Hand-over note after the customer visit

The customer builds small radio-controlled gliders and cars. They need a micro RC servo: it takes the receiver's pulse and turns a horn to the matching angle. Their linkages jam on rough landings, and it must survive that.

**Volume and cost:** 30,000 a year, at a works cost below 8 euros with lead and plug.

**Fit**
- Mounting plate: cut-out 23.3 x 12.7 mm, two M2 screws 27.8 mm apart.
- Free room: 36 mm along the plate, 22 mm below its face, 14 mm above it with the output included.
- Mass: 18 g at most, with lead.
- Their horns have a 20-tooth, 4.9 mm spline and an M2.5 screw. The linkage pulls at 10 mm radius.

**Performance at 6 V**
- 0.29 N m at stall, 0.08 N m continuously.
- 500 degrees a second unloaded.
- 120 degrees of commanded travel, settling within 2 degrees of the command.
- Even unpowered, the horn must not swing more than 100 degrees to either side of centre, or the linkage fouls.

**Electrical**
- 4.8 to 6 V from the receiver, which can spare 1.5 A for a stalled servo.
- Pulses of 900 to 2,100 microseconds at 50 Hz.
- Standard three-way servo plug, 2.54 mm pitch, supply in the middle, at least 120 mm from the body.
- The lead must stand a 20 N tug.

**Use:** dry, up to 40 °C. No protection against water is asked. A jam may hold the servo stalled for 5 seconds.

**Our side:** we are a fine-gear and small-parts shop. Our smallest gear hob is module 0.3, and we have no reamers under 2 mm.

**Design reasoning**

**1. What a jammed linkage does to the servo**

At 10 mm radius, 0.29 N m is 29 N sideways on the spline. Continuous duty is 8 N. The supply allows 1.5 A, so I take a motor that draws 1.48 A at 6 V, and the board holds it to the 1.05 A or so that 0.29 N m needs. A stall then makes at most 6.3 W, or 32 J in 5 seconds. The motor's 1.2 g rotor would warm by roughly 65 K if it kept all of that, so the motor needs a metal housing to drain into.

**2. Motor and output stand side by side**

The can motor is 10 mm across, 8 mm over its flats and 12 mm long. It stands at one end, with the output at the other and a fixed gear pin between them. All three axes lie on the centreline, at x = 5.85, -5.4 and 0.6 mm.

A motor lying down would make a shallower body. But motor and potentiometer take 12 + 8.2 mm. In a body that fills the 23.3 mm cut-out, with 0.9 mm walls, that leaves 1.3 mm, and the motor's shaft alone stands out by 2 mm. The drive would also have to turn a corner through a face gear, which a spur hob cannot cut.

**3. 216:1 with a module 0.3 hob**

500 degrees a second is 83.3 rpm, which 216:1 makes from 18,000 rpm. A motor that runs at just that would miss the speed by whatever the gears' drag takes. So I take one with a tenth fewer turns: it runs at 20,000 rpm, and at stall gives 3.0 mN m for 1.48 A, where the slower winding gives 2.7 for 1.2. That leaves how to split the 216.
- Three stages of 6:1 on eight-tooth pinions need 48-tooth wheels, 14.7 mm across. The cut-out is 12.7 mm wide.
- Four stages fit: 8:27, then three times 8:32. The 32-tooth wheels are 9.9 mm across in a 10.7 mm room.
- A 32-tooth first wheel would hit the output bush's flange. It would also push the motor's flat to 10.6 mm from the middle, where the case's inside ends at 10.3. With 27 teeth the wheel clears the flange by 0.2 mm.

The compound gears alternate between the pin and the output's own spindle, so four stages need only two gear axes beside the motor's. Pinions are shifted outward by 0.5 module against undercut, and wheels inward by as much, which keeps the standard centre distances.

**4. Brass where the load is light, steel where it is not**

| Mesh | Tooth force at 0.29 N m, losses left out | Driven wheel |
|---|---|---|
| Motor pinion to first wheel | 1.1 N (0.29 N m / 216 / 1.2 mm) | brass, 0.8 wide |
| First pinion to second wheel | 3.8 N | brass, 0.8 wide |
| Second pinion to third wheel | 15 N | hardened steel, 1.3 wide |
| Third pinion to output gear | 60 N (0.29 N m / 4.8 mm) | hardened stainless, 2.5 wide |

The three gear pinions are hardened 42CrMo4. A hob cannot run out against a wheel, so wheel and pinion are made apart. The pinion's teeth, turned down to 2.52 mm, form the spline that carries the wheel.

**5. The potentiometer carries no load**

The cheap way is to let the potentiometer's plastic shaft support the output's lower end. Here, at 0.29 N m, that end sees up to 42 N: 26 from the output teeth and 16 from the horn, with the free gear's smaller forces left out. So a hardened 1.33 mm spindle, pressed into the output gear, runs in a bronze bush in the deck. A 5 x 8 x 2 ball bearing sits 8.9 mm above the bush, centre to centre.
- Spindle bending: 42 N x 4.15 mm / 0.231 mm³ = about 750 MPa, against a tensile strength of over 2,000 MPa at 58 HRC. But the load reverses with the horn, and the edge of the press seat is a notch, so the fatigue life has to be worked out before release.
- Bush pressure: 42 / (1.33 x 2.0) = 16 MPa.
- Ball bearing: 38 + 45 = 83 N at worst.

The spindle's flatted tip turns the potentiometer's floating hollow shaft directly, so the feedback reads the output and not the gear play before it. A push on the horn goes through gear 2 into the bush. A pull goes into the ball bearing.

**6. Gear, stop and spline in one piece**

The horn spline sits too close to the bearing journal for a hob. The output gear is therefore metal injection moulded in 420 stainless, and then machined where it must run true. Tooth root stress is 60 / (2.5 x 0.3 x 0.26) = about 310 MPa, with 0.26 as the form factor.

A 24-degree lug on the gear meets the ends of a recess in the cover at 80 degrees each way, 20 beyond the commanded travel. A horn half a spline tooth off centre adds 9. Stops at 90 would then leave one degree, or 0.08 mm of nylon, before the linkage fouls; these leave 11. The contact is 0.9 x 1.1 mm, so 64 N gives 65 MPa on the nylon.

**7. Aluminium only in the middle**

An all-nylon body is cheapest, but it would insulate the motor. An all-aluminium one triples the milling. The cost aim settles it: only the middle case, which holds the motor and the lower end of each gear axis, is milled from 6061-T6. Cover and base are moulded in PA6-GF30.

The deck is 0.5 mm thick over the motor and 1.4 mm round the bush. The cover locates on a spigot with 0.02 mm a side, because it carries the upper bearing. Four 1.2 x 20 screws pass up through base and case, and enter the cover by 3.2 mm.

**8. Board and lead under the motor**

The 18.6 x 9.6 mm board lies flat in the base. A foam pad keeps the motor's can 1 mm off it. Motor tags and potentiometer legs solder straight in, so the lead is the only wiring inside. The H-bridge faces the base, and the controller sits under the potentiometer. A 0.1 ohm shunt in the bridge's return lets the controller limit the motor's current. It takes 2.0 x 1.25 mm of the board's upper face, in the 3.4 mm strip between potentiometer and motor.

The flat three-core lead leaves through the end wall of the base. A TPU grommet moulded onto it takes a tug by its flange.

**Bought parts**

Motor with knurled shaft, 5 kOhm potentiometer, ball bearing, ground pin 1.2 x 11, case screws, three-core lead, plug and contacts.

**Making**

- Middle case: milled in two set-ups, with all three axes bored in one. A punch sizes the pin's seat, as we have no reamer that small. Tumbled and anodised.
- Cover and base: two-plate moulds, drafted, without side cores.
- Wheels: turned, broached, hobbed. The third is also hardened.
- Gear pinions: turned, sized, hobbed, hardened. Motor pinion: brass, turned and hobbed.
- Output gear: moulded, spindle seat sized, turned, tapped, hardened, ground.
- Spindle: cut from wire, hardened, ground. Bush: turned and sized.
- Pad and label: die cut. Grommet: moulded onto the lead. Board: etched, fitted and reflowed.

**Assembly and service**

1. Press the motor pinion onto the motor, the wheels onto their pinions, the spindle into the output gear (with retaining compound) and the bearing into the loose cover.
2. Press the bush and push the pin into the deck.
3. Solder motor, potentiometer and lead to the board in a jig, and test them.
4. Glue that unit into the case from below.
5. Drop on gears 1, 2 and 3, greased. A cup in the bush centres gear 2.
6. Centre the potentiometer and lower the output. Its single flat admits it only with the lug midway.
7. Fit cover, base, screws and label.

Four screws give access to the gears. Motor and potentiometer are glued in and are not repairable.

**Check against the brief**

| Target | Verdict |
|---|---|
| Cut-out 23.3 x 12.7, M2 at 27.8 | met: body 22.8 x 12.3, holes at 27.8 |
| 36 long, 22 below, 14 above | met: 32.0, 19.6 and 12.3 mm |
| 18 g | to be weighed: 15.5 g, and about 1 g more for the lead, make 16.5 g without the board's components, solder, glue and grease |
| Horn spline and screw | met: 20 teeth on 4.9, M2.5 |
| 0.29 N m stall | to be tested: 3.0 mN m x 216 x 0.63 (89% a stage, assumed) = 0.41 N m from the motor, which the board holds to 0.29; see the teeth below |
| 0.08 N m continuous | to be tested: about 0.29 A and 0.34 W in the winding |
| 500 degrees a second | to be tested: 20,000 / 216 is 92.6 rpm, or 556 degrees a second, so the gears' drag may take a tenth of the motor's stall torque, 0.3 mN m, before the speed falls below 500 |
| 120 degrees commanded | met: the stops leave 20 degrees spare each way |
| Within 2 degrees | to be tested: backlash estimated at 1 degree |
| No more than 100 degrees each way | met: 80 at the output, and 89 if the horn sits half a spline tooth off centre |
| 4.8 to 6 V, pulses | to be tested with the board |
| 1.5 A at stall | met: held to 0.29 N m by the board, the motor draws about 1.05 A (1.48 x 0.29 / 0.41), and 1.48 A without that limit, but see reversals below |
| Plug, 120 mm lead | met: three ways at 2.54 mm, supply in the middle, about 150 mm from the body |
| 20 N tug | to be tested |
| 5 s stall at 40 °C, surviving jams | to be tested; landing shocks above the stall torque are not covered by these sums: the customer has to tell us their size, and gears, spindle and stop must then be worked out for it |
| 30,000 a year | served by moulds for cover, base and output gear |
| 8 euros | not costed: bought parts, machining times and moulds have to be added up before release; served by two moulded shells, one milled piece and one hob module |

Weak spots, which I accept only if the tests and checks bear them out:
- The output teeth's flank pressure at 0.29 N m is estimated near the static limit for 48 HRC, and the motor alone could push the output to 0.41 N m. The board therefore limits the motor's current so that the output stalls at 0.29 N m; the setting, about 1.05 A, has to be found by test.
- A reversal at full speed would draw nearly twice the motor's 1.48 A for a moment, if the controller did not limit it. That is more than the receiver can spare and could reset it in flight, so the same limit acts in reversals. Whether it acts fast enough is to be tested.
- The nylon stop may bruise if the output runs into it at full speed. A degree is only 0.08 mm there, but even with the horn off centre the bruise must be about 0.9 mm deep (11 x 0.08) before the horn passes 100 degrees.
- The first mesh is brass on brass and relies on grease. A running test must show its wear; if that is too fast, the motor pinion has to be steel.
- The gear pin's upper end presses on nylon at about 31 MPa. How far the hole creeps in a warm servo is still to be calculated.
- The ball bearing's 83 N must be checked against the supplier's static rating.
- Nothing holds the horn without power.

design.py (build123d, millimetres) builds the pieces and their assembly, and ends with product, the parts list, where each made piece names the folder of its shop programs. Its other words: bodies: what moves as one, the first standing still; joins: how the copies of a body hold; joints: a tree, each at 0 in the pose drawn; couples: gears, screws, belts and cables; cables: drawn only; order: each copy with the way it comes from, and how far; show: about six seconds of the product at work; yearly: how many are made in a year; spec: the ratings, loads, sizes and flows of such a product; drives: what moves each axis; tools: tool points with their payload; tolerances: datums, sizes and fits that matter, by piece. Part 1 of 2:

FILE: design.py
"""K-power micro servo: moulded gear cover and base, milled aluminium middle case, four metal spur stages."""

import math

from build123d import *


# ---- Body and axes
LENGTH, WIDTH = 22.8, 12.3
CORNER_R = 0.4
DRAFT, INNER_DRAFT = 1.0, 0.5
LEAD_IN, INNER_R = 0.3, 0.25
PILOT_PLAY, COVER_PLAY = 0.05, 0.02  # a side; the cover carries the output's upper bearing
OUTPUT_X = -5.4
SCREW_X, SCREW_Y = 9.9, 4.65
SCREW_D, SCREW_PITCH, SCREW_L, SCREW_HEAD_D, SCREW_HEAD_H = 1.2, 0.4, 20, 2.3, 1.0  # thread size and length

# ---- Ratings at the output: N m, degrees a second
VOLTS, STALL_AMPS, RATED_TORQUE, STALL_TORQUE, SPEED, TRAVEL = 6, 1.05, 0.08, 0.29, 500, 120  # the amps as limited by the board

# ---- Gear train, 216 : 1 in four stages
MODULE = 0.3
PINION_TEETH = 8
WHEEL_TEETH = {1: 27, 2: 32, 3: 32, 4: 32}  # from the motor on; 4 is the output gear
PRESSURE_ANGLE = 20
SHIFT = 0.5  # outward on pinions, against undercut; inward on wheels
BACKLASH = 0.01  # off each gear's teeth
PINION_TIP_D = 3.2  # shortened, to leave a land
WHEEL_TIP_D = {n: MODULE * (teeth + 2 - 2 * SHIFT) for n, teeth in WHEEL_TEETH.items()}
CENTRES = {n: MODULE * (PINION_TEETH + teeth) / 2 for n, teeth in WHEEL_TEETH.items()}
RATIOS = {n: teeth / PINION_TEETH for n, teeth in WHEEL_TEETH.items()}
PIN_X = OUTPUT_X + CENTRES[4]
MOTOR_X = PIN_X + CENTRES[1]
RUNNING_PLAY, BOSS_PLAY, GEAR_PLAY = 0.05, 0.02, 0.03  # across
PIN_D, PIN_L = 1.2, 11  # ground m6
PIN_BORE, SPINDLE_BORE = PIN_D + GEAR_PLAY, 1.36  # sized with a round broach, as no reamer is so small
END_PLAY, TOP_PLAY = 0.05, 0.1  # under each pinion, and over each stack of them
SEAT_D = 2.5  # the pinion's teeth are turned down to this, and are the spline that carries its wheel
SEAT_PRESS = 0.02  # on the tips of that spline; light, so that the bore keeps its size
NOSE_D = MODULE * (PINION_TEETH - 2 * (1.25 - SHIFT)) - 0.01  # the pinion's sleeves, just under its teeth's roots
WHEEL_BORE = 2.05
GEAR_CHAMFER = 0.1

# ---- Base
BASE_H, BASE_WALL, BASE_EDGE_R = 4.0, 0.9, 0.6
BASE_DRAFT = 2.0
RECESS_R = 1.3
BASE_DIAGONAL, BASE_ROOM_R = 11.8, 0.8  # x + y on the room's bevelled corners
BASE_SCREW_HOLE = 1.4
LIP_L, LIP_H = 2.0, 0.4  # they stay 0.4 under the motor's end cap
LEDGE_X, LEDGE_W, LEDGE_Y, LEDGE_GAP = 3.5, 0.9, 4.25, 0.15
LEAD_Z, CORE_D = 2.1, 1.2
GROMMET_W, GROMMET_FLANGE_W, GROMMET_TAPER = 5.2, 6.4, 6  # widths at the rim
GROMMET_PLAY = 0.05  # round its flange

# ---- Middle case (heights from its underside)
CASE_L, CASE_W, CASE_H, CASE_BEVEL = 22.4, 12.0, 13.8, 0.3
CASE_WALL, CASE_DIAGONAL, POCKET_R = 0.9, 13.0, 1.6
SPIGOT_H, DECK_SINK = 0.5, 0.5
DECK_T, POT_DECK_T = 0.5, 1.4  # over the motor, and round the bush over the potentiometer
CASE_ROOM_H = 8.0  # the pockets of motor and potentiometer begin here
WELL_R, WELL_END_R = 4.5, 2.4  # the well of the first wheel
CASE_SCREW_HOLE, CASE_LEAD_IN, LIP_LEAD_IN = 1.4, 0.2, 0.15
PIN_MOUTH_D, PIN_HOLE_DEPTH = 1.5, 1.8  # sized to H7, a push fit without play for the pin, which the cover shuts in
BUSH_HOLE_D, BUSH_MOUTH_D = 2.5, 2.7
DECK_TOP = CASE_H - DECK_SINK
DECK_UNDER, POT_DECK_UNDER = DECK_TOP - DECK_T, DECK_TOP - POT_DECK_T

# ---- Gear cover (heights from its rim)
EAR_SPAN, EAR_UNDER, EAR_TOP, EAR_CORNER_R = 32.0, 1.8, 4.2, 0.6
EAR_HOLE_D, EAR_HOLE_PITCH = 2.4, 27.8  # clearance for M2 mounting screws
EAR_POCKET_DEPTH, EAR_RIM, EAR_RIB_Y, EAR_RIB_W, EAR_RING_D = 0.4, 0.8, 3.0, 0.8, 3.8
STEP_H, RIDGE_H, RIDGE_R, SLOPE_END_X, SLOPE_BLEND_R, EDGE_R = 6.5, 8.1, 3.0, 11.0, 8.0, 0.25
BOSS_D, BOSS_H, RING_D, RING_DEPTH, SHAFT_HOLE_D = 11.4, 10.0, 8.5, 0.05, 5.2
SMALL_BOSS_D, SMALL_BOSS_H, PIP_D, DIMPLE_D = 5.0, 8.4, 2.3, 1.0
BOSS_BLEND_R, FOOT_R = 0.6, 0.2
LABEL_X, LABEL_L, LABEL_W, LABEL_R, LABEL_T, LABEL_GAP = 6.7, 6.0, 9.0, 0.5, 0.1, 0.25
LABEL_RECESS = 0.15
COVER_WALL, ROOF_T, COVER_DIAGONAL, COVER_ROOM_R, ROOM_H = 0.8, 1.0, 12.8, 1.0, 6.0
BEARING_LEDGE, RING_RELIEF, BEARING_PRESS, BEARING_WAY_D, PIN_END_GAP = 0.6, 0.12, 0.03, 8.1, 0.2
GEAR_ROOM_R, STOP_ROOM_R, PINION_ROOM_D = 5.15, 5.1, 3.6
PILOT_D, PILOT_DEPTHS = 0.95, {1: 3.7, -1: 5.5}  # at the motor end and the output end
SLOPE = math.degrees(math.atan2(RIDGE_H - EAR_TOP, SLOPE_END_X - OUTPUT_X))

# ---- Bought parts
BEARING_BORE, BEARING_D, BEARING_W, BEARING_H = 5, 8, 2, 7.2  # MR85; its underside above the cover's rim
MOTOR_D, MOTOR_FLATS, MOTOR_L, MOTOR_CORNER_R = 10, 8, 12, 1.6
MOTOR_BOSS_D, MOTOR_SHAFT_D, MOTOR_SHAFT_OUT = 4, 1.0, 2.0
MOTOR_TAG_X, MOTOR_TAG_Y = 0.5, 3.2  # both tags lie to one side: a reversed motor misses the board's holes by 1
KNURL_D, KNURL_L = 1.08, 1.1
CAN_FRONT, CAN_BACK, MAGNET_BORE, BACK_JOURNAL = 0.8, 1.4, 6.8, 1.0
ARMATURE_D, ARMATURE_L, COMMUTATOR_D, COMMUTATOR_L = 6.4, 7.0, 2.0, 2.0
WIPER_D, WIPER_T, WIPER_DEPTH = 6.0, 1.0, 3.0
RING_T = 0.6  # of the bearing's inner ring
POT_D, POT_FLAT, POT_KEY_FLAT, POT_H = 9.8, 4.4, 3.8, 6.0  # its unequal flats key it in its pocket
POT_SHAFT_D, POT_SHAFT_SINK, POT_SOCKET_DEPTH, POT_FLOAT = 3.0, 0.6, 2.2, 0.1  # the hollow shaft floats on the spindle
POT_LEG_X, POT_LEG_PITCH = 0.9, 2.0
TAG_W, TAG_T, TAG_HOLE, TAG_OUT = 0.6, 0.3, 0.8, 0.5
PLUG_L, PLUG_W, PLUG_T, PLUG_PITCH, PLUG_END_WALL = 14.0, 7.8, 2.6, 2.54, 0.8  # JR servo socket
PLUG_GRIP_L, PLUG_GRIP_W, PLUG_BEVEL, PLUG_MOUTH, PLUG_FUNNEL = 5.0, 8.4, 0.5, 1.0, 0.3
SLOT_W, SLOT_H, WINDOW_X, WINDOW_L, LATCH_L, LATCH_SLIT = 1.7, 1.6, -9.8, 1.6, 2.8, 0.2
CONTACT_BORE, CONTACT_BORE_L, BARB = 0.7, 6.0, 1.2  # of a contact, for a 0.64 square pin

# ---- Control board
BOARD_L, BOARD_W, BOARD_T, BOARD_DIAGONAL = 18.6, 9.6, 0.8, 11.3
LEAD_HOLE = 0.7
LEAD_PADS = {"signal": (-7.6, -CORE_D), "supply": (-6.1, 0), "ground": (-7.6, CORE_D)}
MOTOR_PADS = [(MOTOR_X + MOTOR_TAG_X, side * MOTOR_TAG_Y) for side in (1, -1)]
POT_PADS = [(OUTPUT_X + POT_LEG_X, k * POT_LEG_PITCH) for k in (1, 0, -1)]
PAD_L, PAD_W, PAD_R, PAD_T = 6.0, 4.4, 0.8, 1.0
GROMMET_FLANGE_T = (LENGTH - BOARD_L) / 2 - BASE_WALL  # from the base's wall to the board's edge

# ---- Heights in the product
CASE_Z = BASE_H
COVER_Z = CASE_Z + CASE_H
DECK_Z = CASE_Z + DECK_TOP
MOTOR_Z = CASE_Z + DECK_UNDER
POT_Z = CASE_Z + POT_DECK_UNDER
BEARING_Z = COVER_Z + BEARING_H
PIN_Z = DECK_Z - PIN_HOLE_DEPTH
BOARD_Z = MOTOR_Z - MOTOR_L - PAD_T - BOARD_T
OUTPUT_Z, THIRD_FOOT_Z, BUSH_TOP_Z, CUP_FLOOR_Z = 21.15, 19.45, 18.35, 18.1
WHEEL_Z = {1: 17.45, 2: 18.5, 3: 19.55}
WHEEL_W = {1: 0.8, 2: 0.8, 3: 1.3}
PINION_W = {1: 1.1, 2: 1.65, 3: 2.9}
PINION_FOOT_Z = {1: DECK_Z + END_PLAY, 2: CUP_FLOOR_Z + END_PLAY, 3: THIRD_FOOT_Z}
PINION_TOP_Z = {1: THIRD_FOOT_Z - END_PLAY, 2: OUTPUT_Z - TOP_PLAY, 3: BEARING_Z - TOP_PLAY}
BORES = {1: PIN_BORE, 2: SPINDLE_BORE, 3: PIN_BORE}  # greased
MOTOR_PINION_Z, MOTOR_PINION_W = 17.4, 1.25

# ---- Output gear (heights from its underside)
OUTPUT_FACE, SHOULDER_D = 2.5, 5.7
JOURNAL_D = BEARING_BORE - 0.015  # f6, a slip fit in the MR85 bearing, which comes down with the cover
SHOULDER_TOP = BEARING_Z - OUTPUT_Z
COLLAR_TOP, NECK_D, NECK_FOOT, SPLINE_FOOT, OUTPUT_H = 7.35, 4.0, 7.85, 8.35, 10.75
SPLINE_D, SPLINE_TEETH, SPLINE_DEPTH, SPLINE_GAP, SPLINE_CHAMFER = 4.9, 20, 0.3, 0.52, 0.2  # 20T servo horn spline
HORN_THREAD, HORN_THREAD_L, HORN_DRILL, HORN_DRILL_L, HORN_MOUTH_D = 2.5, 4.0, 2.05, 5.0, 2.8  # M2.5 horn screw
SOCKET_DEPTH, SOCKET_SPARE = 4.0, 0.1
CORING_D, HUB_D, CORING_DEPTH = 6.2, 3.0, 1.2
STOP_ANGLE, LUG_ANGLE, LUG_GAP = 80, 24, 0.1  # the swing to each stop, the lug's width, its gap under the bearing

# ---- The output's spindle and its bush in the deck, which take the gears' and the horn's loads off the potentiometer
SPINDLE_D, SPINDLE_L, SPINDLE_PRESS, SPINDLE_CHAMFER = SPINDLE_BORE - GEAR_PLAY, 11.5, 0.01, 0.15
PRESS_BAND = 0.004  # IT5, under the spindle's size and over its seat's
END_D, FLAT_L, FLAT_DEPTH = 1.2, 2.0, 0.3  # the same at both ends, which are stepped down to clear the socket's moulded D
SOCKET_D, SOCKET_END_D = SPINDLE_D - SPINDLE_PRESS, END_D + 2 * BOSS_PLAY  # the press seat, sized to H5, and the D behind it
SPINDLE_Z, SOCKET_SEAT_L = OUTPUT_Z + SOCKET_DEPTH - SPINDLE_L, SOCKET_DEPTH - FLAT_L + SOCKET_SPARE
BUSH_FLANGE_D, BUSH_FLANGE_H, BUSH_SHANK_L, BUSH_PRESS = 3.2, BUSH_TOP_Z - DECK_Z, 1.2, 0.02
CUP_D, CUP_DEPTH = 2.05, BUSH_TOP_Z - CUP_FLOOR_Z

# ---- Lead and plug: about 160 long, laid in a coil of one and a half turns
COIL_X, COIL_R, LEAD_DROP_L, FAN_L, CRIMP_DEPTH = -50.0, 11.0, 6.0, 8.0, 3.7
PLUG_X, PLUG_Y = COIL_X + FAN_L, -2 * COIL_R

SCREW_PLACES = [(sx * SCREW_X, sy * SCREW_Y) for sx in (1, -1) for sy in (1, -1)]
UP = (Align.CENTER, Align.CENTER, Align.MIN)
DOWN = (Align.CENTER, Align.CENTER, Align.MAX)


def tan(degrees):
    return math.tan(math.radians(degrees))


def polar(radius, angle):
    return radius * math.cos(angle), radius * math.sin(angle)


def gear_outline(teeth, shift, tip_d):
    """Involute teeth, the first one centred on +X."""
    alpha = math.radians(PRESSURE_ANGLE)
    pitch_r, tip_r = MODULE * teeth / 2, tip_d / 2
    base_r, root_r = pitch_r * math.cos(alpha), pitch_r - MODULE * (1.25 - shift)
    thickness = MODULE * (math.pi / 2 + 2 * shift * math.tan(alpha)) - BACKLASH

    def half_angle(r):
        roll = math.acos(min(base_r / r, 1))
        return thickness / (2 * pitch_r) + math.tan(alpha) - alpha - math.tan(roll) + roll

    start_r = max(base_r, root_r + 0.2 * MODULE)
    flank = [polar(r, half_angle(r)) for r in (start_r, (start_r + tip_r) / 2, tip_r)]
    other = [(x, -y) for x, y in flank]
    foot = polar(root_r - MODULE / 2, half_angle(start_r))
    with BuildSketch() as tooth:
        with BuildLine():
            ThreePointArc(*flank)
            ThreePointArc(flank[2], (tip_r, 0), other[2])
            ThreePointArc(*other)
            Polyline(other[0], (foot[0], -foot[1]), foot, flank[0])
        make_face()
    with BuildSketch() as outline:
        Circle(root_r)
        with PolarLocations(0, teeth):
            add(tooth.sketch)
    return outline.sketch


def octagon(length, width, diagonal, radius=0.0, grow=0.0):
    """A rectangle whose corners are cut off along x + y = diagonal, clear of the case screws; grow offsets it outward."""
    with BuildSketch() as outline:
        Rectangle(length + 2 * grow, width + 2 * grow)
        chamfer(outline.vertices(), (length + width) / 2 - diagonal + grow * (2 - math.sqrt(2)))
        if radius and radius + grow > 0:
            fillet(outline.vertices(), radius + grow)
    return outline.sketch


def flatted_round(diameter, left, right, radius):
    """A circle cut off at x = -left and x = right, its corners rounded."""
    with BuildSketch() as outline:
        Circle(diameter / 2)
        with Locations(((right - left) / 2, 0)):
            Rectangle(left + right, 2 * diameter, mode=Mode.INTERSECT)
        if radius > 0:
            fillet([v for v in outline.vertices() if abs(v.Y) > 0.01], radius)
    return outline.sketch


def turned(points):
    """The solid of a half section, given as (radius, height)."""
    with BuildPart() as part:
        with BuildSketch(Plane.XZ):
            Polygon(*points, align=None)
        revolve(axis=Axis.Z)
    return part.part


def sector(radius, angle):
    """A slice of a circle, centred on -X."""
    ends = [polar(radius, math.radians(180 + side * angle / 2)) for side in (1, -1)]
    with BuildSketch() as outline:
        with BuildLine():
            ThreePointArc(ends[0], (-radius, 0), ends[1])
            Polyline(ends[1], (0, 0), ends[0])
        make_face()
    return outline.sketch


def drafted_boss(diameter, lobe_d, top):
    """A round boss on the output's axis, blended into a lobe on the gear pin's; the diameters are those at the top."""
    with BuildPart() as boss:
        with BuildSketch(Plane.XY.offset(top)) as outline:
            with Locations((OUTPUT_X, 0)):
                Circle(diameter / 2)
            with Locations((PIN_X, 0)):
                Circle(lobe_d / 2)
            fillet([v for v in outline.vertices() if abs(v.Y) > 0.01], BOSS_BLEND_R)
        extrude(amount=STEP_H - 1 - top, taper=-DRAFT)
        fillet(boss.edges().group_by(Axis.Z)[-1], EDGE_R)
    return boss.part


def roof_plane(lift=0.0):
    """The slope of the cover, with its origin at the label's centre."""
    place = Pos(LABEL_X, 0, RIDGE_H - (LABEL_X - OUTPUT_X) * tan(SLOPE)) * Rot(0, SLOPE, 0)
    return Plane(place).offset(lift)


# ---------------------------------------------------------------- Gear cover
def cover_skin():
    """The outside of the cover, solid."""
    end, tip = LENGTH / 2, EAR_SPAN / 2
    skirt = end - EAR_UNDER * tan(INNER_DRAFT)
    ear_lean, step_lean = (EAR_TOP - EAR_UNDER) * tan(DRAFT), (STEP_H - EAR_TOP) * tan(2 * DRAFT)
    with BuildPart() as skin:
        with BuildSketch(Plane.XZ) as side:
            Polygon((-skirt, 0), (skirt, 0), (end, EAR_UNDER), (tip, EAR_UNDER), (tip - ear_lean, EAR_TOP), (SLOPE_END_X, EAR_TOP),
                    (OUTPUT_X, RIDGE_H), (-end + step_lean, STEP_H), (-end, EAR_TOP), (-tip + ear_lean, EAR_TOP), (-tip, EAR_UNDER),
                    (-end, EAR_UNDER), align=None)
            fillet([v for v in side.vertices() if abs(v.X - SLOPE_END_X) < 0.01], SLOPE_BLEND_R)
            fillet(side.vertices().sort_by(Axis.Y)[-1], RIDGE_R)
        extrude(amount=WIDTH, both=True)
        with BuildSketch(Plane.YZ):
            Trapezoid(WIDTH, BOSS_H, 90 - INNER_DRAFT, align=(Align.CENTER, Align.MIN))
        extrude(amount=EAR_SPAN, both=True, mode=Mode.INTERSECT)

        # Rounded corners of the ears and the skirt, then the edges of the roof
        upright = [e for e in skin.edges().filter_by(GeomType.LINE) if abs(e.tangent_at(0.5).Z) > 0.99]
        fillet([e for e in upright if abs(e.center().X) > end + 1], EAR_CORNER_R)
        fillet([e for e in upright if e.center().Z < EAR_UNDER], CORNER_R)
        top = [e for e in skin.edges() if e.bounding_box().min.Z > EAR_TOP - 0.01]
        creases = [e for e in top if abs(e.center().Y) < 0.01 and -tip + 1 < e.center().X < tip - 1 and abs(e.center().Z - STEP_H) > 0.01]
        fillet([e for e in top if e not in creases], EDGE_R)

        # Output boss with its shallow ring, the boss over the last pinion, and the pip that holds the gear pin
        add(drafted_boss(BOSS_D - 4 * FOOT_R, SMALL_BOSS_D, SMALL_BOSS_H))
        fillet([e for e in skin.edges(Select.NEW) if e.bounding_box().max.Z < RIDGE_H], FOOT_R)
        add(drafted_boss(BOSS_D, PIP_D, BOSS_H))
        with Locations((PIN_X, 0, BOSS_H)):
            Cone(DIMPLE_D / 2 - RING_DEPTH, DIMPLE_D / 2, RING_DEPTH, align=DOWN, mode=Mode.SUBTRACT)
        with Locations((OUTPUT_X, 0, BOSS_H)):
            Cone(RING_D / 2 - RING_DEPTH, RING_D / 2, RING_DEPTH, align=DOWN, mode=Mode.SUBTRACT)

        # Recess for the label
        with BuildSketch(roof_plane(LABEL_RECESS)):
            RectangleRounded(LABEL_L + 2 * (LABEL_GAP + LABEL_RECESS / 2), LABEL_W + 2 * (LABEL_GAP + LABEL_RECESS / 2), LABEL_R + LABEL_GAP)
        extrude(amount=-2 * LABEL_RECESS, taper=20, mode=Mode.SUBTRACT)
    return skin.part


def cover_room_outline(grow=0.0):
    return octagon(LENGTH - 2 * COVER_WALL, WIDTH - 2 * COVER_WALL, COVER_DIAGONAL, COVER_ROOM_R, grow)


def make_gear_cover():
    pin_top = PIN_Z + PIN_L - COVER_Z + PIN_END_GAP
    with BuildPart() as room:
        extrude(cover_room_outline(), ROOM_H, taper=INNER_DRAFT)
        split(bisect_by=roof_plane(-ROOF_T), keep=Keep.BOTTOM)
        roof = [f for f in room.faces() if f.normal_at().Z > 0.9]
        fillet([e for f in roof for e in f.edges() if not all(e in other.edges() for other in roof)], INNER_R)
        with Locations((OUTPUT_X, 0, ROOM_H)):
            Cylinder(GEAR_ROOM_R, OUTPUT_FACE, align=DOWN)

        # The output's lug sweeps a recess, and meets its ends face to face; the last pinion has a room of its own
        with BuildSketch(Plane.XY.offset(ROOM_H - 1)):
            with Locations((OUTPUT_X, 0)):
                add(sector(STOP_ROOM_R, 2 * STOP_ANGLE + LUG_ANGLE))
            SlotCenterPoint(((OUTPUT_X + PIN_X) / 2, 0), (PIN_X, 0), PINION_ROOM_D)
        extrude(amount=BEARING_H - ROOM_H + 1)

        # Seats of the MR85 bearing and the gear pin; a relief keeps the roof off the inner ring
        seat, relief, bearing_top = (BEARING_D - BEARING_PRESS) / 2, BEARING_D / 2 - BEARING_LEDGE, BEARING_H + BEARING_W
        with Locations((OUTPUT_X, 0, 0)):
            add(turned([(0, ROOM_H - 1), (BEARING_WAY_D / 2, ROOM_H - 1), (BEARING_WAY_D / 2, BEARING_H - LEAD_IN), (seat, BEARING_H), (seat, bearing_top),
                        (relief, bearing_top), (relief - 0.1, bearing_top + RING_RELIEF), (SHAFT_HOLE_D / 2, bearing_top + RING_RELIEF),
                        (SHAFT_HOLE_D / 2, BOSS_H), (0, BOSS_H)]))
        with Locations((PIN_X, 0, 0)):
            add(turned([(0, BEARING_H), (PIN_D / 2 + 0.2, BEARING_H), (PIN_D / 2, BEARING_H + LEAD_IN), (PIN_D / 2, pin_top), (0, pin_top)]))

    with BuildPart() as cover:
        add(cover_skin())
        add(room.part, mode=Mode.SUBTRACT)

        # Ears: a hole each, and shallow pockets underneath that leave a rim, two ribs and a ring, which is tied to the wall
        pocket_l = (EAR_SPAN - LENGTH) / 2 - EAR_RIM - 0.2
        with BuildSketch(Plane.XY.offset(EAR_UNDER)):
            with GridLocations(EAR_SPAN - 2 * EAR_RIM - pocket_l, 0, 2, 1):
                Rectangle(pocket_l, WIDTH - 2 * EAR_RIM)
            with GridLocations(0, 2 * EAR_RIB_Y, 1, 2):
                Rectangle(EAR_SPAN, EAR_RIB_W, mode=Mode.SUBTRACT)
            with GridLocations(EAR_HOLE_PITCH, 0, 2, 1):
                Circle(EAR_RING_D / 2, mode=Mode.SUBTRACT)
            Rectangle(EAR_HOLE_PITCH, EAR_HOLE_D, mode=Mode.SUBTRACT)
        extrude(amount=EAR_POCKET_DEPTH, mode=Mode.SUBTRACT)
        with Locations((0, 0, EAR_UNDER)), GridLocations(EAR_HOLE_PITCH, 0, 2, 1):
            Cone(EAR_HOLE_D / 2 + 0.03, EAR_HOLE_D / 2, EAR_TOP - EAR_UNDER + 0.1, align=UP, mode=Mode.SUBTRACT)

        # Pilot holes for the case screws
        for x, y in SCREW_PLACES:
            depth = PILOT_DEPTHS[1 if x > 0 else -1]
            with Locations((x, y, 0)):
                add(turned([(0, 0), (SCREW_D / 2 + 0.05, 0), (PILOT_D / 2, LEAD_IN), (PILOT_D / 2 - depth * tan(0.5), depth), (0, depth)]), mode=Mode.SUBTRACT)
    return cover.part


def make_label():
    with BuildPart() as label:
        with BuildSketch():
            RectangleRounded(LABEL_L, LABEL_W, LABEL_R)
        extrude(amount=LABEL_T)
    return label.part


# ---------------------------------------------------------------- Middle case
def case_outline(grow=0.0):
    return octagon(CASE_L, CASE_W, (CASE_L + CASE_W) / 2 - CASE_BEVEL, grow=grow)


def case_room_outline(grow=0.0):
    return octagon(CASE_L - 2 * CASE_WALL, CASE_W - 2 * CASE_WALL, CASE_DIAGONAL, POCKET_R, grow)


def motor_outline(play=0.0):
    return flatted_round(MOTOR_D + 2 * play, MOTOR_FLATS / 2 + play, MOTOR_FLATS / 2 + play, MOTOR_CORNER_R + play)


def pot_outline(play=0.0):
    return flatted_round(POT_D + 2 * play, POT_FLAT + play, POT_KEY_FLAT + play, POCKET_R + play)


def well_outline():
    """The sunken part of the deck: room for the first wheel, the motor pinion and the output's bush."""
    with BuildSketch() as well:
        with Locations((PIN_X, 0)):
            Circle(WELL_R)
        SlotCenterPoint(((OUTPUT_X + MOTOR_X) / 2, 0), (MOTOR_X, 0), 2 * WELL_END_R)
    return well.sketch


def make_middle_case():
    with BuildPart() as case:
        extrude(case_outline(), CASE_H)

        # Spigot that pilots the cover, and the well in the deck
        extrude(Pos(0, 0, CASE_H) * cover_room_outline(-COVER_PLAY), SPIGOT_H)
        chamfer(case.edges().group_by(Axis.Z)[-1], CASE_LEAD_IN)
        extrude(Pos(0, 0, DECK_TOP) * well_outline(), DECK_SINK + SPIGOT_H, mode=Mode.SUBTRACT)

        # From below: the room for the board, then pockets for motor and potentiometer
        extrude(case_room_outline(), CASE_ROOM_H, mode=Mode.SUBTRACT)
        chamfer(case.faces().sort_by(Axis.Z)[0].inner_wires()[0].edges(), LIP_LEAD_IN)
        extrude(Pos(MOTOR_X, 0, 0) * motor_outline(PILOT_PLAY), DECK_UNDER, mode=Mode.SUBTRACT)
        extrude(Pos(OUTPUT_X, 0, 0) * pot_outline(PILOT_PLAY), POT_DECK_UNDER, mode=Mode.SUBTRACT)

        # Reamed bores for the motor's boss and the output's bush, the gear pin's seat, the screw holes
        with Locations((MOTOR_X, 0, DECK_UNDER)):
            Cylinder(MOTOR_BOSS_D / 2, DECK_T, align=UP, mode=Mode.SUBTRACT)
        with Locations((OUTPUT_X, 0, DECK_TOP)):
            CounterSinkHole(BUSH_HOLE_D / 2, BUSH_MOUTH_D / 2, POT_DECK_T, 90)
        with Locations((PIN_X, 0, DECK_TOP)):
            CounterSinkHole(PIN_D / 2, PIN_MOUTH_D / 2, PIN_HOLE_DEPTH, 90)
        with Locations(*SCREW_PLACES):
            Cylinder(CASE_SCREW_HOLE / 2, CASE_H, align=UP, mode=Mode.SUBTRACT)
    return case.part


# ---------------------------------------------------------------- Base
def base_skin():
    """The outside of the base, solid, with a recess at each corner for a screw head."""
    with BuildPart() as skin:
        with BuildSketch(Plane.XY.offset(BASE_H)):
            Rectangle(LENGTH, WIDTH)
        extrude(amount=-BASE_H, taper=BASE_DRAFT)
        fillet(skin.edges().group_by(Axis.Z)[0], BASE_EDGE_R)
        with BuildSketch():
            with GridLocations(2 * (SCREW_X + RECESS_R), 2 * (SCREW_Y + RECESS_R), 2, 2):
                RectangleRounded(4 * RECESS_R, 4 * RECESS_R, RECESS_R)
        extrude(amount=SCREW_HEAD_H, mode=Mode.SUBTRACT)
        fillet([e for e in skin.edges() if SCREW_HEAD_H + 0.1 < e.center().Z < BASE_H - 0.1], CORNER_R)
    return skin.part


def make_base():
    room_l, room_w = LENGTH - 2 * BASE_WALL, WIDTH - 2 * BASE_WALL
    lip_inner, lip_outer = BASE_DIAGONAL / math.sqrt(2), CASE_DIAGONAL / math.sqrt(2) - PILOT_PLAY
    with BuildPart() as base:
        add(base_skin())
        extrude(Pos(0, 0, BASE_H) * octagon(room_l, room_w, BASE_DIAGONAL, BASE_ROOM_R), BASE_WALL - BASE_H, taper=BASE_DRAFT, mode=Mode.SUBTRACT)
        fillet(base.faces().filter_by(Plane.XY).filter_by_position(Axis.Z, BASE_WALL - 0.01, BASE_WALL + 0.01).edges(), INNER_R)

        # Four lips pilot the base in the bevelled corners of the case
        with BuildSketch(Plane.XY.offset(BASE_H)):
            for x, y in SCREW_PLACES:
                outward = Vector(math.copysign(1, x), math.copysign(1, y)).normalized()
                centre = Vector(x, y) + outward * ((lip_inner + lip_outer) / 2 - Vector(x, y).dot(outward))
                with Locations(centre):
                    Rectangle(lip_outer - lip_inner, LIP_L, rotation=math.copysign(45, x * y))
        extrude(amount=LIP_H, taper=5)

        # Ledges back the board up, which hangs on its soldered tags and legs
        ledge_l = room_w / 2 - LEDGE_Y + 0.2
        with BuildSketch(Plane.XY.offset(BASE_WALL)):
            with GridLocations(2 * LEDGE_X, 2 * LEDGE_Y + ledge_l, 2, 2):
                Rectangle(LEDGE_W, ledge_l)
        extrude(amount=BOARD_Z - LEDGE_GAP - BASE_WALL, taper=DRAFT)

        # A tapered notch wedges the grommet in as the base closes, and a groove holds its flange both ways
        wall = Plane((-room_l / 2, 0, LEAD_Z), x_dir=(0, 0, 1), z_dir=(-1, 0, 0))
        extrude(wall * grommet_outline(GROMMET_W, LIP_H), BASE_WALL, mode=Mode.SUBTRACT)
        extrude(wall * grommet_outline(GROMMET_FLANGE_W + 2 * GROMMET_PLAY, LIP_H), -GROMMET_FLANGE_T - GROMMET_PLAY, mode=Mode.SUBTRACT)

        with Locations((0, 0, SCREW_HEAD_H)), Locations(*SCREW_PLACES):
            Cone(BASE_SCREW_HOLE / 2 - 0.03, BASE_SCREW_HOLE / 2, BASE_H - SCREW_HEAD_H, align=UP, mode=Mode.SUBTRACT)
    return base.part


def grommet_outline(width, beyond=0.0):
    """From the base's floor to its rim, where it has this width, or beyond. The lead's centre is the origin, and X points up."""
    floor, rim = BASE_WALL - LEAD_Z, BASE_H - LEAD_Z
    side = [(x, width / 2 + (x - rim) * tan(GROMMET_TAPER)) for x in (floor, rim + beyond)]
    with BuildSketch() as outline:
        Polygon(*[(x, -y) for x, y in side], *reversed(side), align=None)
    return outline.sketch


def lead_section():
    with BuildSketch() as section:
        SlotOverall(3 * CORE_D, CORE_D, rotation=90)
    return section.sketch


def make_grommet():
    """Moulded onto the flat lead, so that a tug goes by its flange into the base. It lies with its outer face up."""
    with BuildPart() as grommet:
        extrude(grommet_outline(GROMMET_FLANGE_W), -GROMMET_FLANGE_T)
        chamfer(grommet.edges().filter_by(Axis.Y).group_by(Axis.Z)[-1].sort_by(Axis.X)[0], LEAD_IN)
        extrude(Pos(0, 0, -LEAD_IN) * grommet_outline(GROMMET_W), CASE_L / 2 - LENGTH / 2 + BASE_WALL + LEAD_IN)
        extrude(lead_section(), 2 * BASE_WALL, both=True, mode=Mode.SUBTRACT)
    return grommet.part


def pinion_profile(number):
    """The turned blank of a pinion as (radius, height), from its foot to its top."""
    seat, top = WHEEL_Z[number] - PINION_FOOT_Z[number], PINION_TOP_Z[number] - PINION_FOOT_Z[number]
    shoulder = seat + WHEEL_W[number]
    end = shoulder + PINION_W[number]
    nose_r, seat_r, tip_r = NOSE_D / 2, (SEAT_D + SEAT_PRESS) / 2, PINION_TIP_D / 2
    return [(nose_r, 0), (nose_r, seat), (seat_r - GEAR_CHAMFER, seat), (seat_r, seat + GEAR_CHAMFER), (seat_r, shoulder), (tip_r, shoulder),
            (tip_r, end - GEAR_CHAMFER), (tip_r - GEAR_CHAMFER, end), (nose_r, end), (nose_r, top)]


def toothed_pinion(number):
    profile = pinion_profile(number)
    top = profile[-1][1]
    with BuildPart() as pinion:
        add(turned([(0, 0), *profile, (0, top)]))
        extrude(gear_outline(PINION_TEETH, SHIFT, PINION_TIP_D + 0.04), top, mode=Mode.INTERSECT)
        Cylinder(BORES[number] / 2, top, align=UP, mode=Mode.SUBTRACT)
    return pinion.part


def half_pitch(number):
    """Degrees by which wheel 1 to 4 is turned, so that a gap faces its pinion."""
    return 180 / WHEEL_TEETH[number]


def wheel_bore_points(number):
    """The broached spline in a wheel, which takes the shortened teeth of its own pinion."""
    inner_r, half_width = WHEEL_BORE / 2, MODULE * (math.pi / 2 + 2 * SHIFT * tan(PRESSURE_ANGLE)) / 2
    points = []
    for k in range(PINION_TEETH):
        middle = k * math.tau / PINION_TEETH - math.radians(half_pitch(number))
        slot = [(inner_r, -math.asin(half_width / inner_r)), *((SEAT_D / 2, step * math.asin(half_width / SEAT_D)) for step in (-2, -1, 0, 1, 2)),
                (inner_r, math.asin(half_width / inner_r))]
        points += [polar(r, middle + turn) for r, turn in slot]
    return points


def toothed_wheel(number):
    with BuildPart() as wheel:
        with BuildSketch():
            add(gear_outline(WHEEL_TEETH[number], -SHIFT, WHEEL_TIP_D[number]))
            Polygon(*wheel_bore_points(number), align=None, mode=Mode.SUBTRACT)
        extrude(amount=WHEEL_W[number])
    return wheel.part


def make_motor_pinion():
    with BuildPart() as pinion:
        extrude(gear_outline(PINION_TEETH, SHIFT, PINION_TIP_D), MOTOR_PINION_W)
        Cylinder(MOTOR_SHAFT_D / 2, MOTOR_PINION_W, align=UP, mode=Mode.SUBTRACT)
    return pinion.part


def make_first_pinion():
    return toothed_pinion(1)


def make_second_pinion():
    return toothed_pinion(2)


def make_third_pinion():
    return toothed_pinion(3)


def make_first_wheel():
    return toothed_wheel(1)


def make_second_wheel():
    return toothed_wheel(2)


def make_third_wheel():
    return toothed_wheel(3)


def spindle_section(grow=0.0):
    """The D of the spindle's ends."""
    return flatted_round(END_D + 2 * grow, SPINDLE_D / 2 - FLAT_DEPTH + grow, SPINDLE_D, 0)


def output_body(shaft, grooves_from, socket_d):
    """Gear, stop lug, shaft and spline in one; shaft is its (radius, height) from the gear's face to the spline's foot."""
    spline_r, centred = SPLINE_D / 2, Rot(0, 0, -half_pitch(4))
    with BuildPart() as output:
        extrude(gear_outline(WHEEL_TEETH[4], -SHIFT, WHEEL_TIP_D[4]), OUTPUT_FACE)
        add(turned([(0, OUTPUT_FACE), *shaft, (spline_r, OUTPUT_H - SPLINE_CHAMFER), (spline_r - SPLINE_CHAMFER, OUTPUT_H), (0, OUTPUT_H)]))
        with BuildSketch(Plane.XY.offset(grooves_from)):
            with PolarLocations(spline_r - SPLINE_DEPTH, SPLINE_TEETH):
                Polygon((0, 0), (1.2 * SPLINE_DEPTH, -0.6 * SPLINE_GAP), (1.2 * SPLINE_DEPTH, 0.6 * SPLINE_GAP), align=None)
        extrude(amount=OUTPUT_H - grooves_from, mode=Mode.SUBTRACT)

        # The stop lug, opposite the pinion at mid travel
        extrude(Pos(0, 0, OUTPUT_FACE) * centred * sector(WHEEL_TIP_D[4] / 2, LUG_ANGLE), SHOULDER_TOP - LUG_GAP - OUTPUT_FACE, dir=(0, 0, 1))

        # Cored underside, and the spindle's socket: a round press seat, then a D that clocks it
        add(turned([(HUB_D / 2, 0), (CORING_D / 2, 0), (CORING_D / 2 - 0.1, CORING_DEPTH), (HUB_D / 2 + 0.1, CORING_DEPTH)]), mode=Mode.SUBTRACT)
        add(turned([(0, 0), (socket_d / 2 + GEAR_CHAMFER, 0), (socket_d / 2, GEAR_CHAMFER), (socket_d / 2, SOCKET_SEAT_L), (0, SOCKET_SEAT_L)]),
            mode=Mode.SUBTRACT)
        with BuildSketch():
            add(centred * spindle_section(BOSS_PLAY))
        extrude(amount=SOCKET_DEPTH, mode=Mode.SUBTRACT)
    return output.part


def make_output_gear():
    """No hob can cut the spline so near the bearing seat, so the piece is metal injection moulded, then machined."""
    shoulder_r, seat_r, neck_r = SHOULDER_D / 2, JOURNAL_D / 2, NECK_D / 2
    shaft = [(shoulder_r, OUTPUT_FACE), (shoulder_r, SHOULDER_TOP), (seat_r, SHOULDER_TOP), (seat_r, COLLAR_TOP), (neck_r, NECK_FOOT),
             (neck_r, SPLINE_FOOT), (SPLINE_D / 2, SPLINE_FOOT + SPLINE_CHAMFER)]
    thread_end, drill_end = OUTPUT_H - HORN_THREAD_L, OUTPUT_H - HORN_DRILL_L
    with BuildPart() as output:
        add(output_body(shaft, NECK_FOOT + 0.1, SOCKET_D))

        # Tapped hole for the horn screw
        add(turned([(0, drill_end - HORN_DRILL / 2 / tan(59)), (HORN_DRILL / 2, drill_end), (HORN_DRILL / 2, thread_end), (HORN_THREAD / 2, thread_end),
                    (HORN_THREAD / 2, OUTPUT_H - (HORN_MOUTH_D - HORN_THREAD) / 2), (HORN_MOUTH_D / 2, OUTPUT_H), (0, OUTPUT_H)]), mode=Mode.SUBTRACT)
    return output.part


def spindle_profile():
    """The spindle's outside as (radius, height), from its foot to its top. A taper leads from each end into the press seat."""
    end_r = END_D / 2
    foot = [(end_r - SPINDLE_CHAMFER, 0), (end_r, SPINDLE_CHAMFER), (end_r, FLAT_L), (SPINDLE_D / 2, FLAT_L + SPINDLE_CHAMFER)]
    return [*foot, *((r, SPINDLE_L - z) for r, z in reversed(foot))]


def make_output_spindle():
    """The output's lower journal and the axle of gear 2. One flat clocks it in the output gear, the other turns the potentiometer."""
    with BuildPart() as spindle:
        add(turned([(0, 0), *spindle_profile(), (0, SPINDLE_L)]))
        with Locations((-SPINDLE_D / 2, 0, 0), (-SPINDLE_D / 2, 0, SPINDLE_L)):
            Box(2 * FLAT_DEPTH, SPINDLE_D, 2 * FLAT_L, mode=Mode.SUBTRACT)
    return spindle.part


def bush_profile():
    """The bush's outside as (radius, height), from its foot to its top."""
    shank_r, flange_r = (BUSH_HOLE_D + BUSH_PRESS) / 2, BUSH_FLANGE_D / 2
    return [(shank_r - GEAR_CHAMFER, 0), (shank_r, GEAR_CHAMFER), (shank_r, BUSH_SHANK_L), (flange_r, BUSH_SHANK_L), (flange_r, BUSH_SHANK_L + BUSH_FLANGE_H)]


def make_output_bush():
    """The spindle runs in it, and its flange takes a push on the horn, by way of gear 2, into the deck."""
    top = BUSH_SHANK_L + BUSH_FLANGE_H
    with BuildPart() as bush:
        add(turned([(0, 0), *bush_profile(), (0, top)]))
        Cylinder(SPINDLE_BORE / 2, top, align=UP, mode=Mode.SUBTRACT)

        # A cup takes the foot of gear 2, and centres it until the spindle comes down through both
        with Locations((0, 0, top)):
            Cylinder(CUP_D / 2, CUP_DEPTH, align=DOWN, mode=Mode.SUBTRACT)
    return bush.part


# ---------------------------------------------------------------- Electrics
def make_control_board():
    """The bare board. It is fitted with its H-bridge toward the base, and is symmetric about X."""
    with BuildPart() as board:
        with BuildSketch():
            add(octagon(BOARD_L, BOARD_W, BOARD_DIAGONAL))
            with Locations(*MOTOR_PADS, *POT_PADS):
                Circle(TAG_HOLE / 2, mode=Mode.SUBTRACT)
            with Locations(*LEAD_PADS.values()):
                Circle(LEAD_HOLE / 2, mode=Mode.SUBTRACT)
        extrude(amount=BOARD_T)
    return board.part


def make_insulating_pad():
    """Foam that keeps the motor's can off the board, and spaces the two while they are soldered."""
    with BuildPart() as pad:
        with BuildSketch():
            RectangleRounded(PAD_L, PAD_W, PAD_R)
        extrude(amount=PAD_T)
    return pad.part


# ---------------------------------------------------------------- Bought parts
def make_motor():
    """Flat-sided can motor, its front face at z = 0."""
    tag_end = BOARD_Z - TAG_OUT - MOTOR_Z
    with BuildPart() as motor:
        extrude(motor_outline(), -MOTOR_L)
        chamfer(motor.edges().group_by(Axis.Z)[-1], LEAD_IN)
        Cylinder((MOTOR_BOSS_D - BOSS_PLAY) / 2, DECK_T, align=UP)
        with Locations((MOTOR_TAG_X, 0, tag_end)), GridLocations(0, 2 * MOTOR_TAG_Y, 1, 2):
            Box(TAG_W, TAG_T, -tag_end - MOTOR_L, align=UP)
        bore_r, back = (MOTOR_SHAFT_D + RUNNING_PLAY) / 2, CAN_BACK - MOTOR_L
        add(turned([(0, back - BACK_JOURNAL), (bore_r, back - BACK_JOURNAL), (bore_r, back), (MAGNET_BORE / 2, back), (MAGNET_BORE / 2, -CAN_FRONT),
                    (bore_r, -CAN_FRONT), (bore_r, DECK_T), (0, DECK_T)]), mode=Mode.SUBTRACT)
    return motor.part


def make_motor_rotor():
    """Shaft, commutator and armature."""
    back = CAN_BACK - MOTOR_L + RUNNING_PLAY
    with BuildPart() as rotor:
        with Locations((0, 0, back - BACK_JOURNAL)):
            Cylinder(MOTOR_SHAFT_D / 2, MOTOR_SHAFT_OUT - back + BACK_JOURNAL, align=UP)
        chamfer(rotor.edges().group_by(Axis.Z)[-1], GEAR_CHAMFER)
        with Locations((0, 0, back)):
            Cylinder(COMMUTATOR_D / 2, -back - CAN_FRONT - RUNNING_PLAY, align=UP)
        with Locations((0, 0, back + COMMUTATOR_L)):
            Cylinder(ARMATURE_D / 2, ARMATURE_L, align=UP)
        with Locations((0, 0, MOTOR_SHAFT_OUT - 2 * GEAR_CHAMFER)):  # the knurl that bites into the pinion, plain at its crests
            Cylinder(KNURL_D / 2, KNURL_L, align=DOWN)
    return rotor.part


def make_potentiometer():
    """Body and three legs, the front face at z = 0."""
    leg_end = BOARD_Z - TAG_OUT - POT_Z
    with BuildPart() as pot:
        extrude(pot_outline(), -POT_H)
        chamfer(pot.edges().group_by(Axis.Z)[-1], LEAD_IN)
        with Locations((POT_LEG_X, 0, leg_end)), GridLocations(0, POT_LEG_PITCH, 1, 3):
            Box(TAG_T, TAG_W, -leg_end - POT_H, align=UP)
        with Locations((0, 0, RUNNING_PLAY - WIPER_DEPTH)):
            Cylinder(WIPER_D / 2 + POT_FLOAT, WIPER_T + 2 * RUNNING_PLAY, align=DOWN, mode=Mode.SUBTRACT)
            Cylinder(POT_SHAFT_D / 2 + POT_FLOAT, POT_H, align=UP, mode=Mode.SUBTRACT)
    return pot.part


def make_potentiometer_shaft():
    """Hollow shaft with its wiper disc. Its D socket is a push fit on the spindle, as play would be lost motion in the feedback."""
    with BuildPart() as shaft:
        with Locations((0, 0, -WIPER_DEPTH)):
            Cylinder(WIPER_D / 2, WIPER_T, align=DOWN)
            Cylinder(POT_SHAFT_D / 2, WIPER_DEPTH - POT_SHAFT_SINK, align=UP)
        extrude(Pos(0, 0, -POT_SHAFT_SINK) * spindle_section(), -POT_SOCKET_DEPTH, mode=Mode.SUBTRACT)
        chamfer(shaft.faces().sort_by(Axis.Z)[-1].inner_wires()[0].edges(), SPINDLE_CHAMFER)
    return shaft.part


def bearing_ring(inner_d, outer_d):
    """The balls and their cage are left out."""
    with BuildPart() as ring:
        Cylinder(outer_d / 2, BEARING_W, align=UP)
        Cylinder(inner_d / 2, BEARING_W, align=UP, mode=Mode.SUBTRACT)
        chamfer(ring.edges().filter_by(GeomType.CIRCLE), 0.1)
    return ring.part


def make_bearing_outer_ring():
    return bearing_ring(BEARING_BORE + 2 * (RING_T + RUNNING_PLAY), BEARING_D)


def make_bearing_inner_ring():
    return bearing_ring(BEARING_BORE, BEARING_BORE + 2 * RING_T)


def make_gear_pin():
    with BuildPart() as pin:
        Cylinder(PIN_D / 2, PIN_L, align=UP)
        chamfer(pin.edges().filter_by(GeomType.CIRCLE), GEAR_CHAMFER)
    return pin.part

def make_case_screw():
    shank_r, head_r = SCREW_D / 2, SCREW_HEAD_D / 2
    with BuildPart() as screw:
        add(turned([(0, -SCREW_L), (shank_r - 0.15, -SCREW_L), (shank_r, 0.15 - SCREW_L), (shank_r, 0), (head_r, 0), (head_r, 0.6 * SCREW_HEAD_H),
                    (0.65 * head_r, SCREW_HEAD_H), (0, SCREW_HEAD_H)]))
        with Locations((0, 0, SCREW_HEAD_H)):  # cross recess
            Box(1.2, 0.3, 0.5, align=DOWN, mode=Mode.SUBTRACT)
            Box(0.3, 1.2, 0.5, align=DOWN, mode=Mode.SUBTRACT)
    return screw.part


def make_plug_housing():
    """The lead enters at x = 0, the receiver's pins at x = -PLUG_L. Two bevels key it."""
    with BuildPart() as plug:
        Box(PLUG_L, PLUG_W, PLUG_T, align=(Align.MAX, Align.CENTER, Align.MIN))
        chamfer(plug.edges().filter_by(Axis.X).group_by(Axis.Z)[0], PLUG_BEVEL)
        Box(PLUG_GRIP_L, PLUG_GRIP_W, PLUG_T, align=(Align.MAX, Align.CENTER, Align.MIN))
        with Locations((0, 0, PLUG_T / 2)), GridLocations(0, PLUG_PITCH, 1, 3):
            Box(PLUG_L - PLUG_END_WALL, SLOT_W, SLOT_H, align=(Align.MAX, Align.CENTER, Align.CENTER), mode=Mode.SUBTRACT)
            Box(PLUG_L, PLUG_MOUTH, PLUG_MOUTH, align=(Align.MAX, Align.CENTER, Align.CENTER), mode=Mode.SUBTRACT)
        chamfer([e for wire in plug.faces().sort_by(Axis.X)[0].inner_wires() for e in wire.edges()], PLUG_FUNNEL)

        # A window over each contact, and the slits beside its latch
        with BuildSketch(Plane.XY.offset(PLUG_T)):
            with Locations((WINDOW_X, 0)), GridLocations(0, PLUG_PITCH, 1, 3):
                Rectangle(WINDOW_L, SLOT_W)
            with Locations((WINDOW_X + (WINDOW_L + LATCH_L) / 2, 0)), GridLocations(0, PLUG_PITCH, 1, 3), GridLocations(0, SLOT_W - LATCH_SLIT, 1, 2):
                Rectangle(LATCH_L, LATCH_SLIT)
        extrude(amount=-PLUG_T / 2, mode=Mode.SUBTRACT)
    return plug.part


def make_plug_contact():
    """A crimp socket, its mouth at x = 0. Its barb stands in the housing's window."""
    with BuildPart() as contact:
        Box(PLUG_L - PLUG_END_WALL - CRIMP_DEPTH, SLOT_W - RUNNING_PLAY, SLOT_H - RUNNING_PLAY, align=(Align.MIN, Align.CENTER, Align.CENTER))
        with Locations((PLUG_L - PLUG_END_WALL + WINDOW_X, 0, 0)):
            Box(BARB, BARB, BARB, align=UP)
        Box(CONTACT_BORE_L, CONTACT_BORE, CONTACT_BORE, align=(Align.MIN, Align.CENTER, Align.CENTER), mode=Mode.SUBTRACT)
    return contact.part


def lead_core(name, finish):
    """One core of the flat lead: from its pad through the grommet, round the coil, and fanned out to its contact."""
    x, y = LEAD_PADS[name]
    floor, over, radius, lane = CORE_D / 2, 1.5 * CORE_D + 0.1, COIL_R + y, PLUG_Y - y / CORE_D * PLUG_PITCH
    way = [(at, (-1, 0, 0)) for at in ((x, y, LEAD_Z), (-LENGTH / 2, y, LEAD_Z), (-LENGTH / 2 - LEAD_DROP_L, y, floor))]
    for step, z in enumerate([floor] * 6 + [(floor + over) / 2] + [over] * 6):
        cos, sin = (round(v, 6) for v in polar(1, math.radians(90 + 45 * step)))
        way.append(((COIL_X + radius * cos, radius * sin - COIL_R, z), (-sin, cos, 0)))
    way += [((PLUG_X + depth, lane, PLUG_T / 2), (1, 0, 0)) for depth in (0, CRIMP_DEPTH)]
    return {"d": CORE_D, "finish": finish, "through": [["frame", list(at), list(direction)] for at, direction in way]}


if __name__ == "__main__":
    screw, contact = make_case_screw(), make_plug_contact()
    assembly = Compound(children=[
        Pos(0, 0, CASE_Z) * make_middle_case(),  # Middle case-1
        Pos(0, 0, 0) * make_base(),  # Base-1
        Pos(0, 0, COVER_Z) * make_gear_cover(),  # Gear cover-1
        Pos(0, 0, COVER_Z) * roof_plane(-LABEL_RECESS).location * make_label(),  # Label-1
        *[Pos(x, y, SCREW_HEAD_H) * Rot(180, 0, 0) * screw for x, y in SCREW_PLACES],  # Case screw
        Pos(MOTOR_X, 0, MOTOR_Z) * make_motor(),  # Motor-1
        Pos(MOTOR_X, 0, MOTOR_Z) * make_motor_rotor(),  # Motor rotor-1
        Pos(MOTOR_X, 0, MOTOR_PINION_Z) * make_motor_pinion(),  # Motor pinion-1
        Pos(OUTPUT_X, 0, POT_Z) * make_potentiometer(),  # Potentiometer-1
        Pos(OUTPUT_X, 0, POT_Z) * make_potentiometer_shaft(),  # Potentiometer shaft-1
        Pos(PIN_X, 0, PIN_Z) * make_gear_pin(),  # Gear pin-1
        Pos(PIN_X, 0, PINION_FOOT_Z[1]) * make_first_pinion(),  # First pinion-1
        Pos(PIN_X, 0, WHEEL_Z[1]) * Rot(0, 0, half_pitch(1)) * make_first_wheel(),  # First wheel-1
        Pos(OUTPUT_X, 0, PINION_FOOT_Z[2]) * make_second_pinion(),  # Second pinion-1
        Pos(OUTPUT_X, 0, WHEEL_Z[2]) * Rot(0, 0, half_pitch(2)) * make_second_wheel(),  # Second wheel-1
        Pos(PIN_X, 0, PINION_FOOT_Z[3]) * make_third_pinion(),  # Third pinion-1
        Pos(PIN_X, 0, WHEEL_Z[3]) * Rot(0, 0, half_pitch(3)) * make_third_wheel(),  # Third wheel-1
        Pos(OUTPUT_X, 0, OUTPUT_Z) * Rot(0, 0, half_pitch(4)) * make_output_gear(),  # Output gear-1
        Pos(OUTPUT_X, 0, SPINDLE_Z) * make_output_spindle(),  # Output spindle-1
        Pos(OUTPUT_X, 0, DECK_Z - BUSH_SHANK_L) * make_output_bush(),  # Output bush-1
        Pos(OUTPUT_X, 0, BEARING_Z) * make_bearing_inner_ring(),  # Bearing inner ring-1
        Pos(OUTPUT_X, 0, BEARING_Z) * make_bearing_outer_ring(),  # Bearing outer ring-1
        Pos(0, 0, BOARD_Z + BOARD_T) * Rot(180, 0, 0) * make_control_board(),  # Control board-1
        Pos(MOTOR_X, 0, BOARD_Z + BOARD_T) * make_insulating_pad(),  # Insulating pad-1
        Pos(BASE_WALL - LENGTH / 2, 0, LEAD_Z) * Rot(0, -90, 0) * make_grommet(),  # Grommet-1
        Pos(PLUG_X, PLUG_Y, 0) * Rot(0, 0, 180) * make_plug_housing(),  # Plug housing-1
        *[Pos(PLUG_X + PLUG_L - PLUG_END_WALL, PLUG_Y + lane * PLUG_PITCH, PLUG_T / 2) * Rot(0, 0, 180) * contact for lane in (-1, 0, 1)],  # Plug contact
    ])

MOTOR = "brushed DC motor M10, 10 x 8 x 12, neodymium magnets, 6 V, 20000 rpm, 3.0 mN m and 1.48 A at stall, knurled shaft"
POTENTIOMETER = "servo potentiometer 5 kOhm, 210 degrees, hollow shaft with a D socket"
BEARING = "ball bearing MR85, 5 x 8 x 2"
PLUG = "JR servo plug, 6 V DC 3 A, 3 crimp sockets at 2.54"
BLACK = "#303234 plastic"
Z = [0, 0, 1]
BELOW = [0, 0, -1]

product = {
    "name": "K-power micro servo",
    "yearly": 30000,
    "pieces": {
        "Gear cover": {"folder": "gear_cover", "material": "PA6-GF30", "finish": BLACK},
        "Middle case": {"folder": "middle_case", "material": "aluminium 6061-T6", "finish": "anodised aluminium"},
        "Base": {"folder": "base", "material": "PA6-GF30", "finish": BLACK},
        "Label": {"folder": "label", "material": "PET", "finish": "#202122 plastic"},
        "Grommet": {"folder": "grommet", "material": "TPU", "finish": "black rubber"},
        "Insulating pad": {"folder": "insulating_pad", "material": "foam", "finish": "dark grey plastic"},
        "Control board": {"folder": "control_board", "material": "FR4", "finish": "green plastic"},
        "Motor pinion": {"folder": "motor_pinion", "material": "brass C360", "finish": "brass"},
        "First wheel": {"folder": "first_wheel", "material": "brass C360", "finish": "brass"},
        "Second wheel": {"folder": "second_wheel", "material": "brass C360", "finish": "brass"},
        "Third wheel": {"folder": "third_wheel", "material": "alloy steel 42CrMo4", "finish": "steel"},
        "First pinion": {"folder": "first_pinion", "material": "alloy steel 42CrMo4", "finish": "steel"},
        "Second pinion": {"folder": "second_pinion", "material": "alloy steel 42CrMo4", "finish": "steel"},
        "Third pinion": {"folder": "third_pinion", "material": "alloy steel 42CrMo4", "finish": "steel"},
        "Output gear": {"folder": "output_gear", "material": "stainless steel 420", "finish": "stainless steel"},
        "Output spindle": {"folder": "output_spindle", "material": "bearing steel 100Cr6", "finish": "steel"},
        "Output bush": {"folder": "output_bush", "material": "phosphor bronze", "finish": "bronze"},
        "Motor": {"bought": MOTOR, "material": "steel", "finish": "zinc steel", "grams": 2.4},
        "Motor rotor": {"bought": MOTOR, "material": "steel", "finish": "copper", "grams": 1.2},
        "Potentiometer": {"bought": POTENTIOMETER, "material": "PBT-GF30", "finish": "#7fbf6a plastic", "grams": 0.6},
        "Potentiometer shaft": {"bought": POTENTIOMETER, "material": "acetal (POM)", "finish": "white plastic", "grams": 0.06},
        "Bearing inner ring": {"bought": BEARING, "material": "steel", "finish": "steel", "grams": 0.1},
        "Bearing outer ring": {"bought": BEARING, "material": "steel", "finish": "steel", "grams": 0.15},
        "Gear pin": {"bought": f"hardened and ground pin {PIN_D} m6 x {PIN_L}, 60 HRC", "material": "bearing steel 100Cr6", "finish": "steel", "grams": 0.1},
        "Case screw": {"bought": "pan-head thread-forming screw for plastics, blunt, 1.2 x 20", "material": "steel", "finish": "blackened steel", "grams": 0.18,
                       "threads": [{"male": True, "d": SCREW_D, "pitch": -SCREW_PITCH, "from": [0, 0, 0], "to": [0, 0, -SCREW_L]}]},
        "Plug housing": {"bought": PLUG, "material": "PA6", "finish": "black plastic", "grams": 0.25},
        "Plug contact": {"bought": PLUG, "material": "phosphor bronze", "finish": "gold", "grams": 0.05},
    },
    "bodies": {
        "frame": ["Middle case-1"],
        "output": ["Output gear-1", "Output spindle-1", "Bearing inner ring-1", "Potentiometer shaft-1"],
        "gear 3": ["Third pinion-1", "Third wheel-1"],
        "gear 2": ["Second pinion-1", "Second wheel-1"],
        "gear 1": ["First pinion-1", "First wheel-1"],
        "rotor": ["Motor rotor-1", "Motor pinion-1"],
    },
    "joins": [
        ["Motor pinion-1", "Motor rotor-1", "press"],
        ["First wheel-1", "First pinion-1", "press"],
        ["Second wheel-1", "Second pinion-1", "press"],
        ["Third wheel-1", "Third pinion-1", "press"],
        # A light press, as the hardened moulding is brittle; the seat is wetted with anaerobic retaining compound, which cures before greasing.
        ["Output spindle-1", "Output gear-1", "press"],
        ["Output bush-1", "Middle case-1", "press"],
        ["Bearing outer ring-1", "Gear cover-1", "press"],
        ["Motor-1", "Middle case-1", "glue"],
        ["Potentiometer-1", "Middle case-1", "glue"],
        ["Insulating pad-1", "Motor-1", "glue"],
        ["Control board-1", "Motor-1", "solder"],
        ["Control board-1", "Potentiometer-1", "solder"],
        ["Label-1", "Gear cover-1", "glue"],
    ],
    "joints": [
        # The range is the controller's; the output's lug meets the ends of its recess at 80 degrees each way.
        {"name": "output", "type": "hinge", "on": "frame", "moves": "output", "at": [OUTPUT_X, 0, BEARING_Z + BEARING_W / 2], "axis": Z, "range": [-TRAVEL / 2, TRAVEL / 2]},
        {"name": "gear 3", "type": "hinge", "on": "frame", "moves": "gear 3", "at": [PIN_X, 0, WHEEL_Z[3] + WHEEL_W[3]], "axis": Z},
        {"name": "gear 2", "type": "hinge", "on": "frame", "moves": "gear 2", "at": [OUTPUT_X, 0, WHEEL_Z[2] + WHEEL_W[2]], "axis": Z},
        {"name": "gear 1", "type": "hinge", "on": "frame", "moves": "gear 1", "at": [PIN_X, 0, WHEEL_Z[1] + WHEEL_W[1]], "axis": Z},
        {"name": "rotor", "type": "hinge", "on": "frame", "moves": "rotor", "at": [MOTOR_X, 0, MOTOR_Z], "axis": Z},
    ],
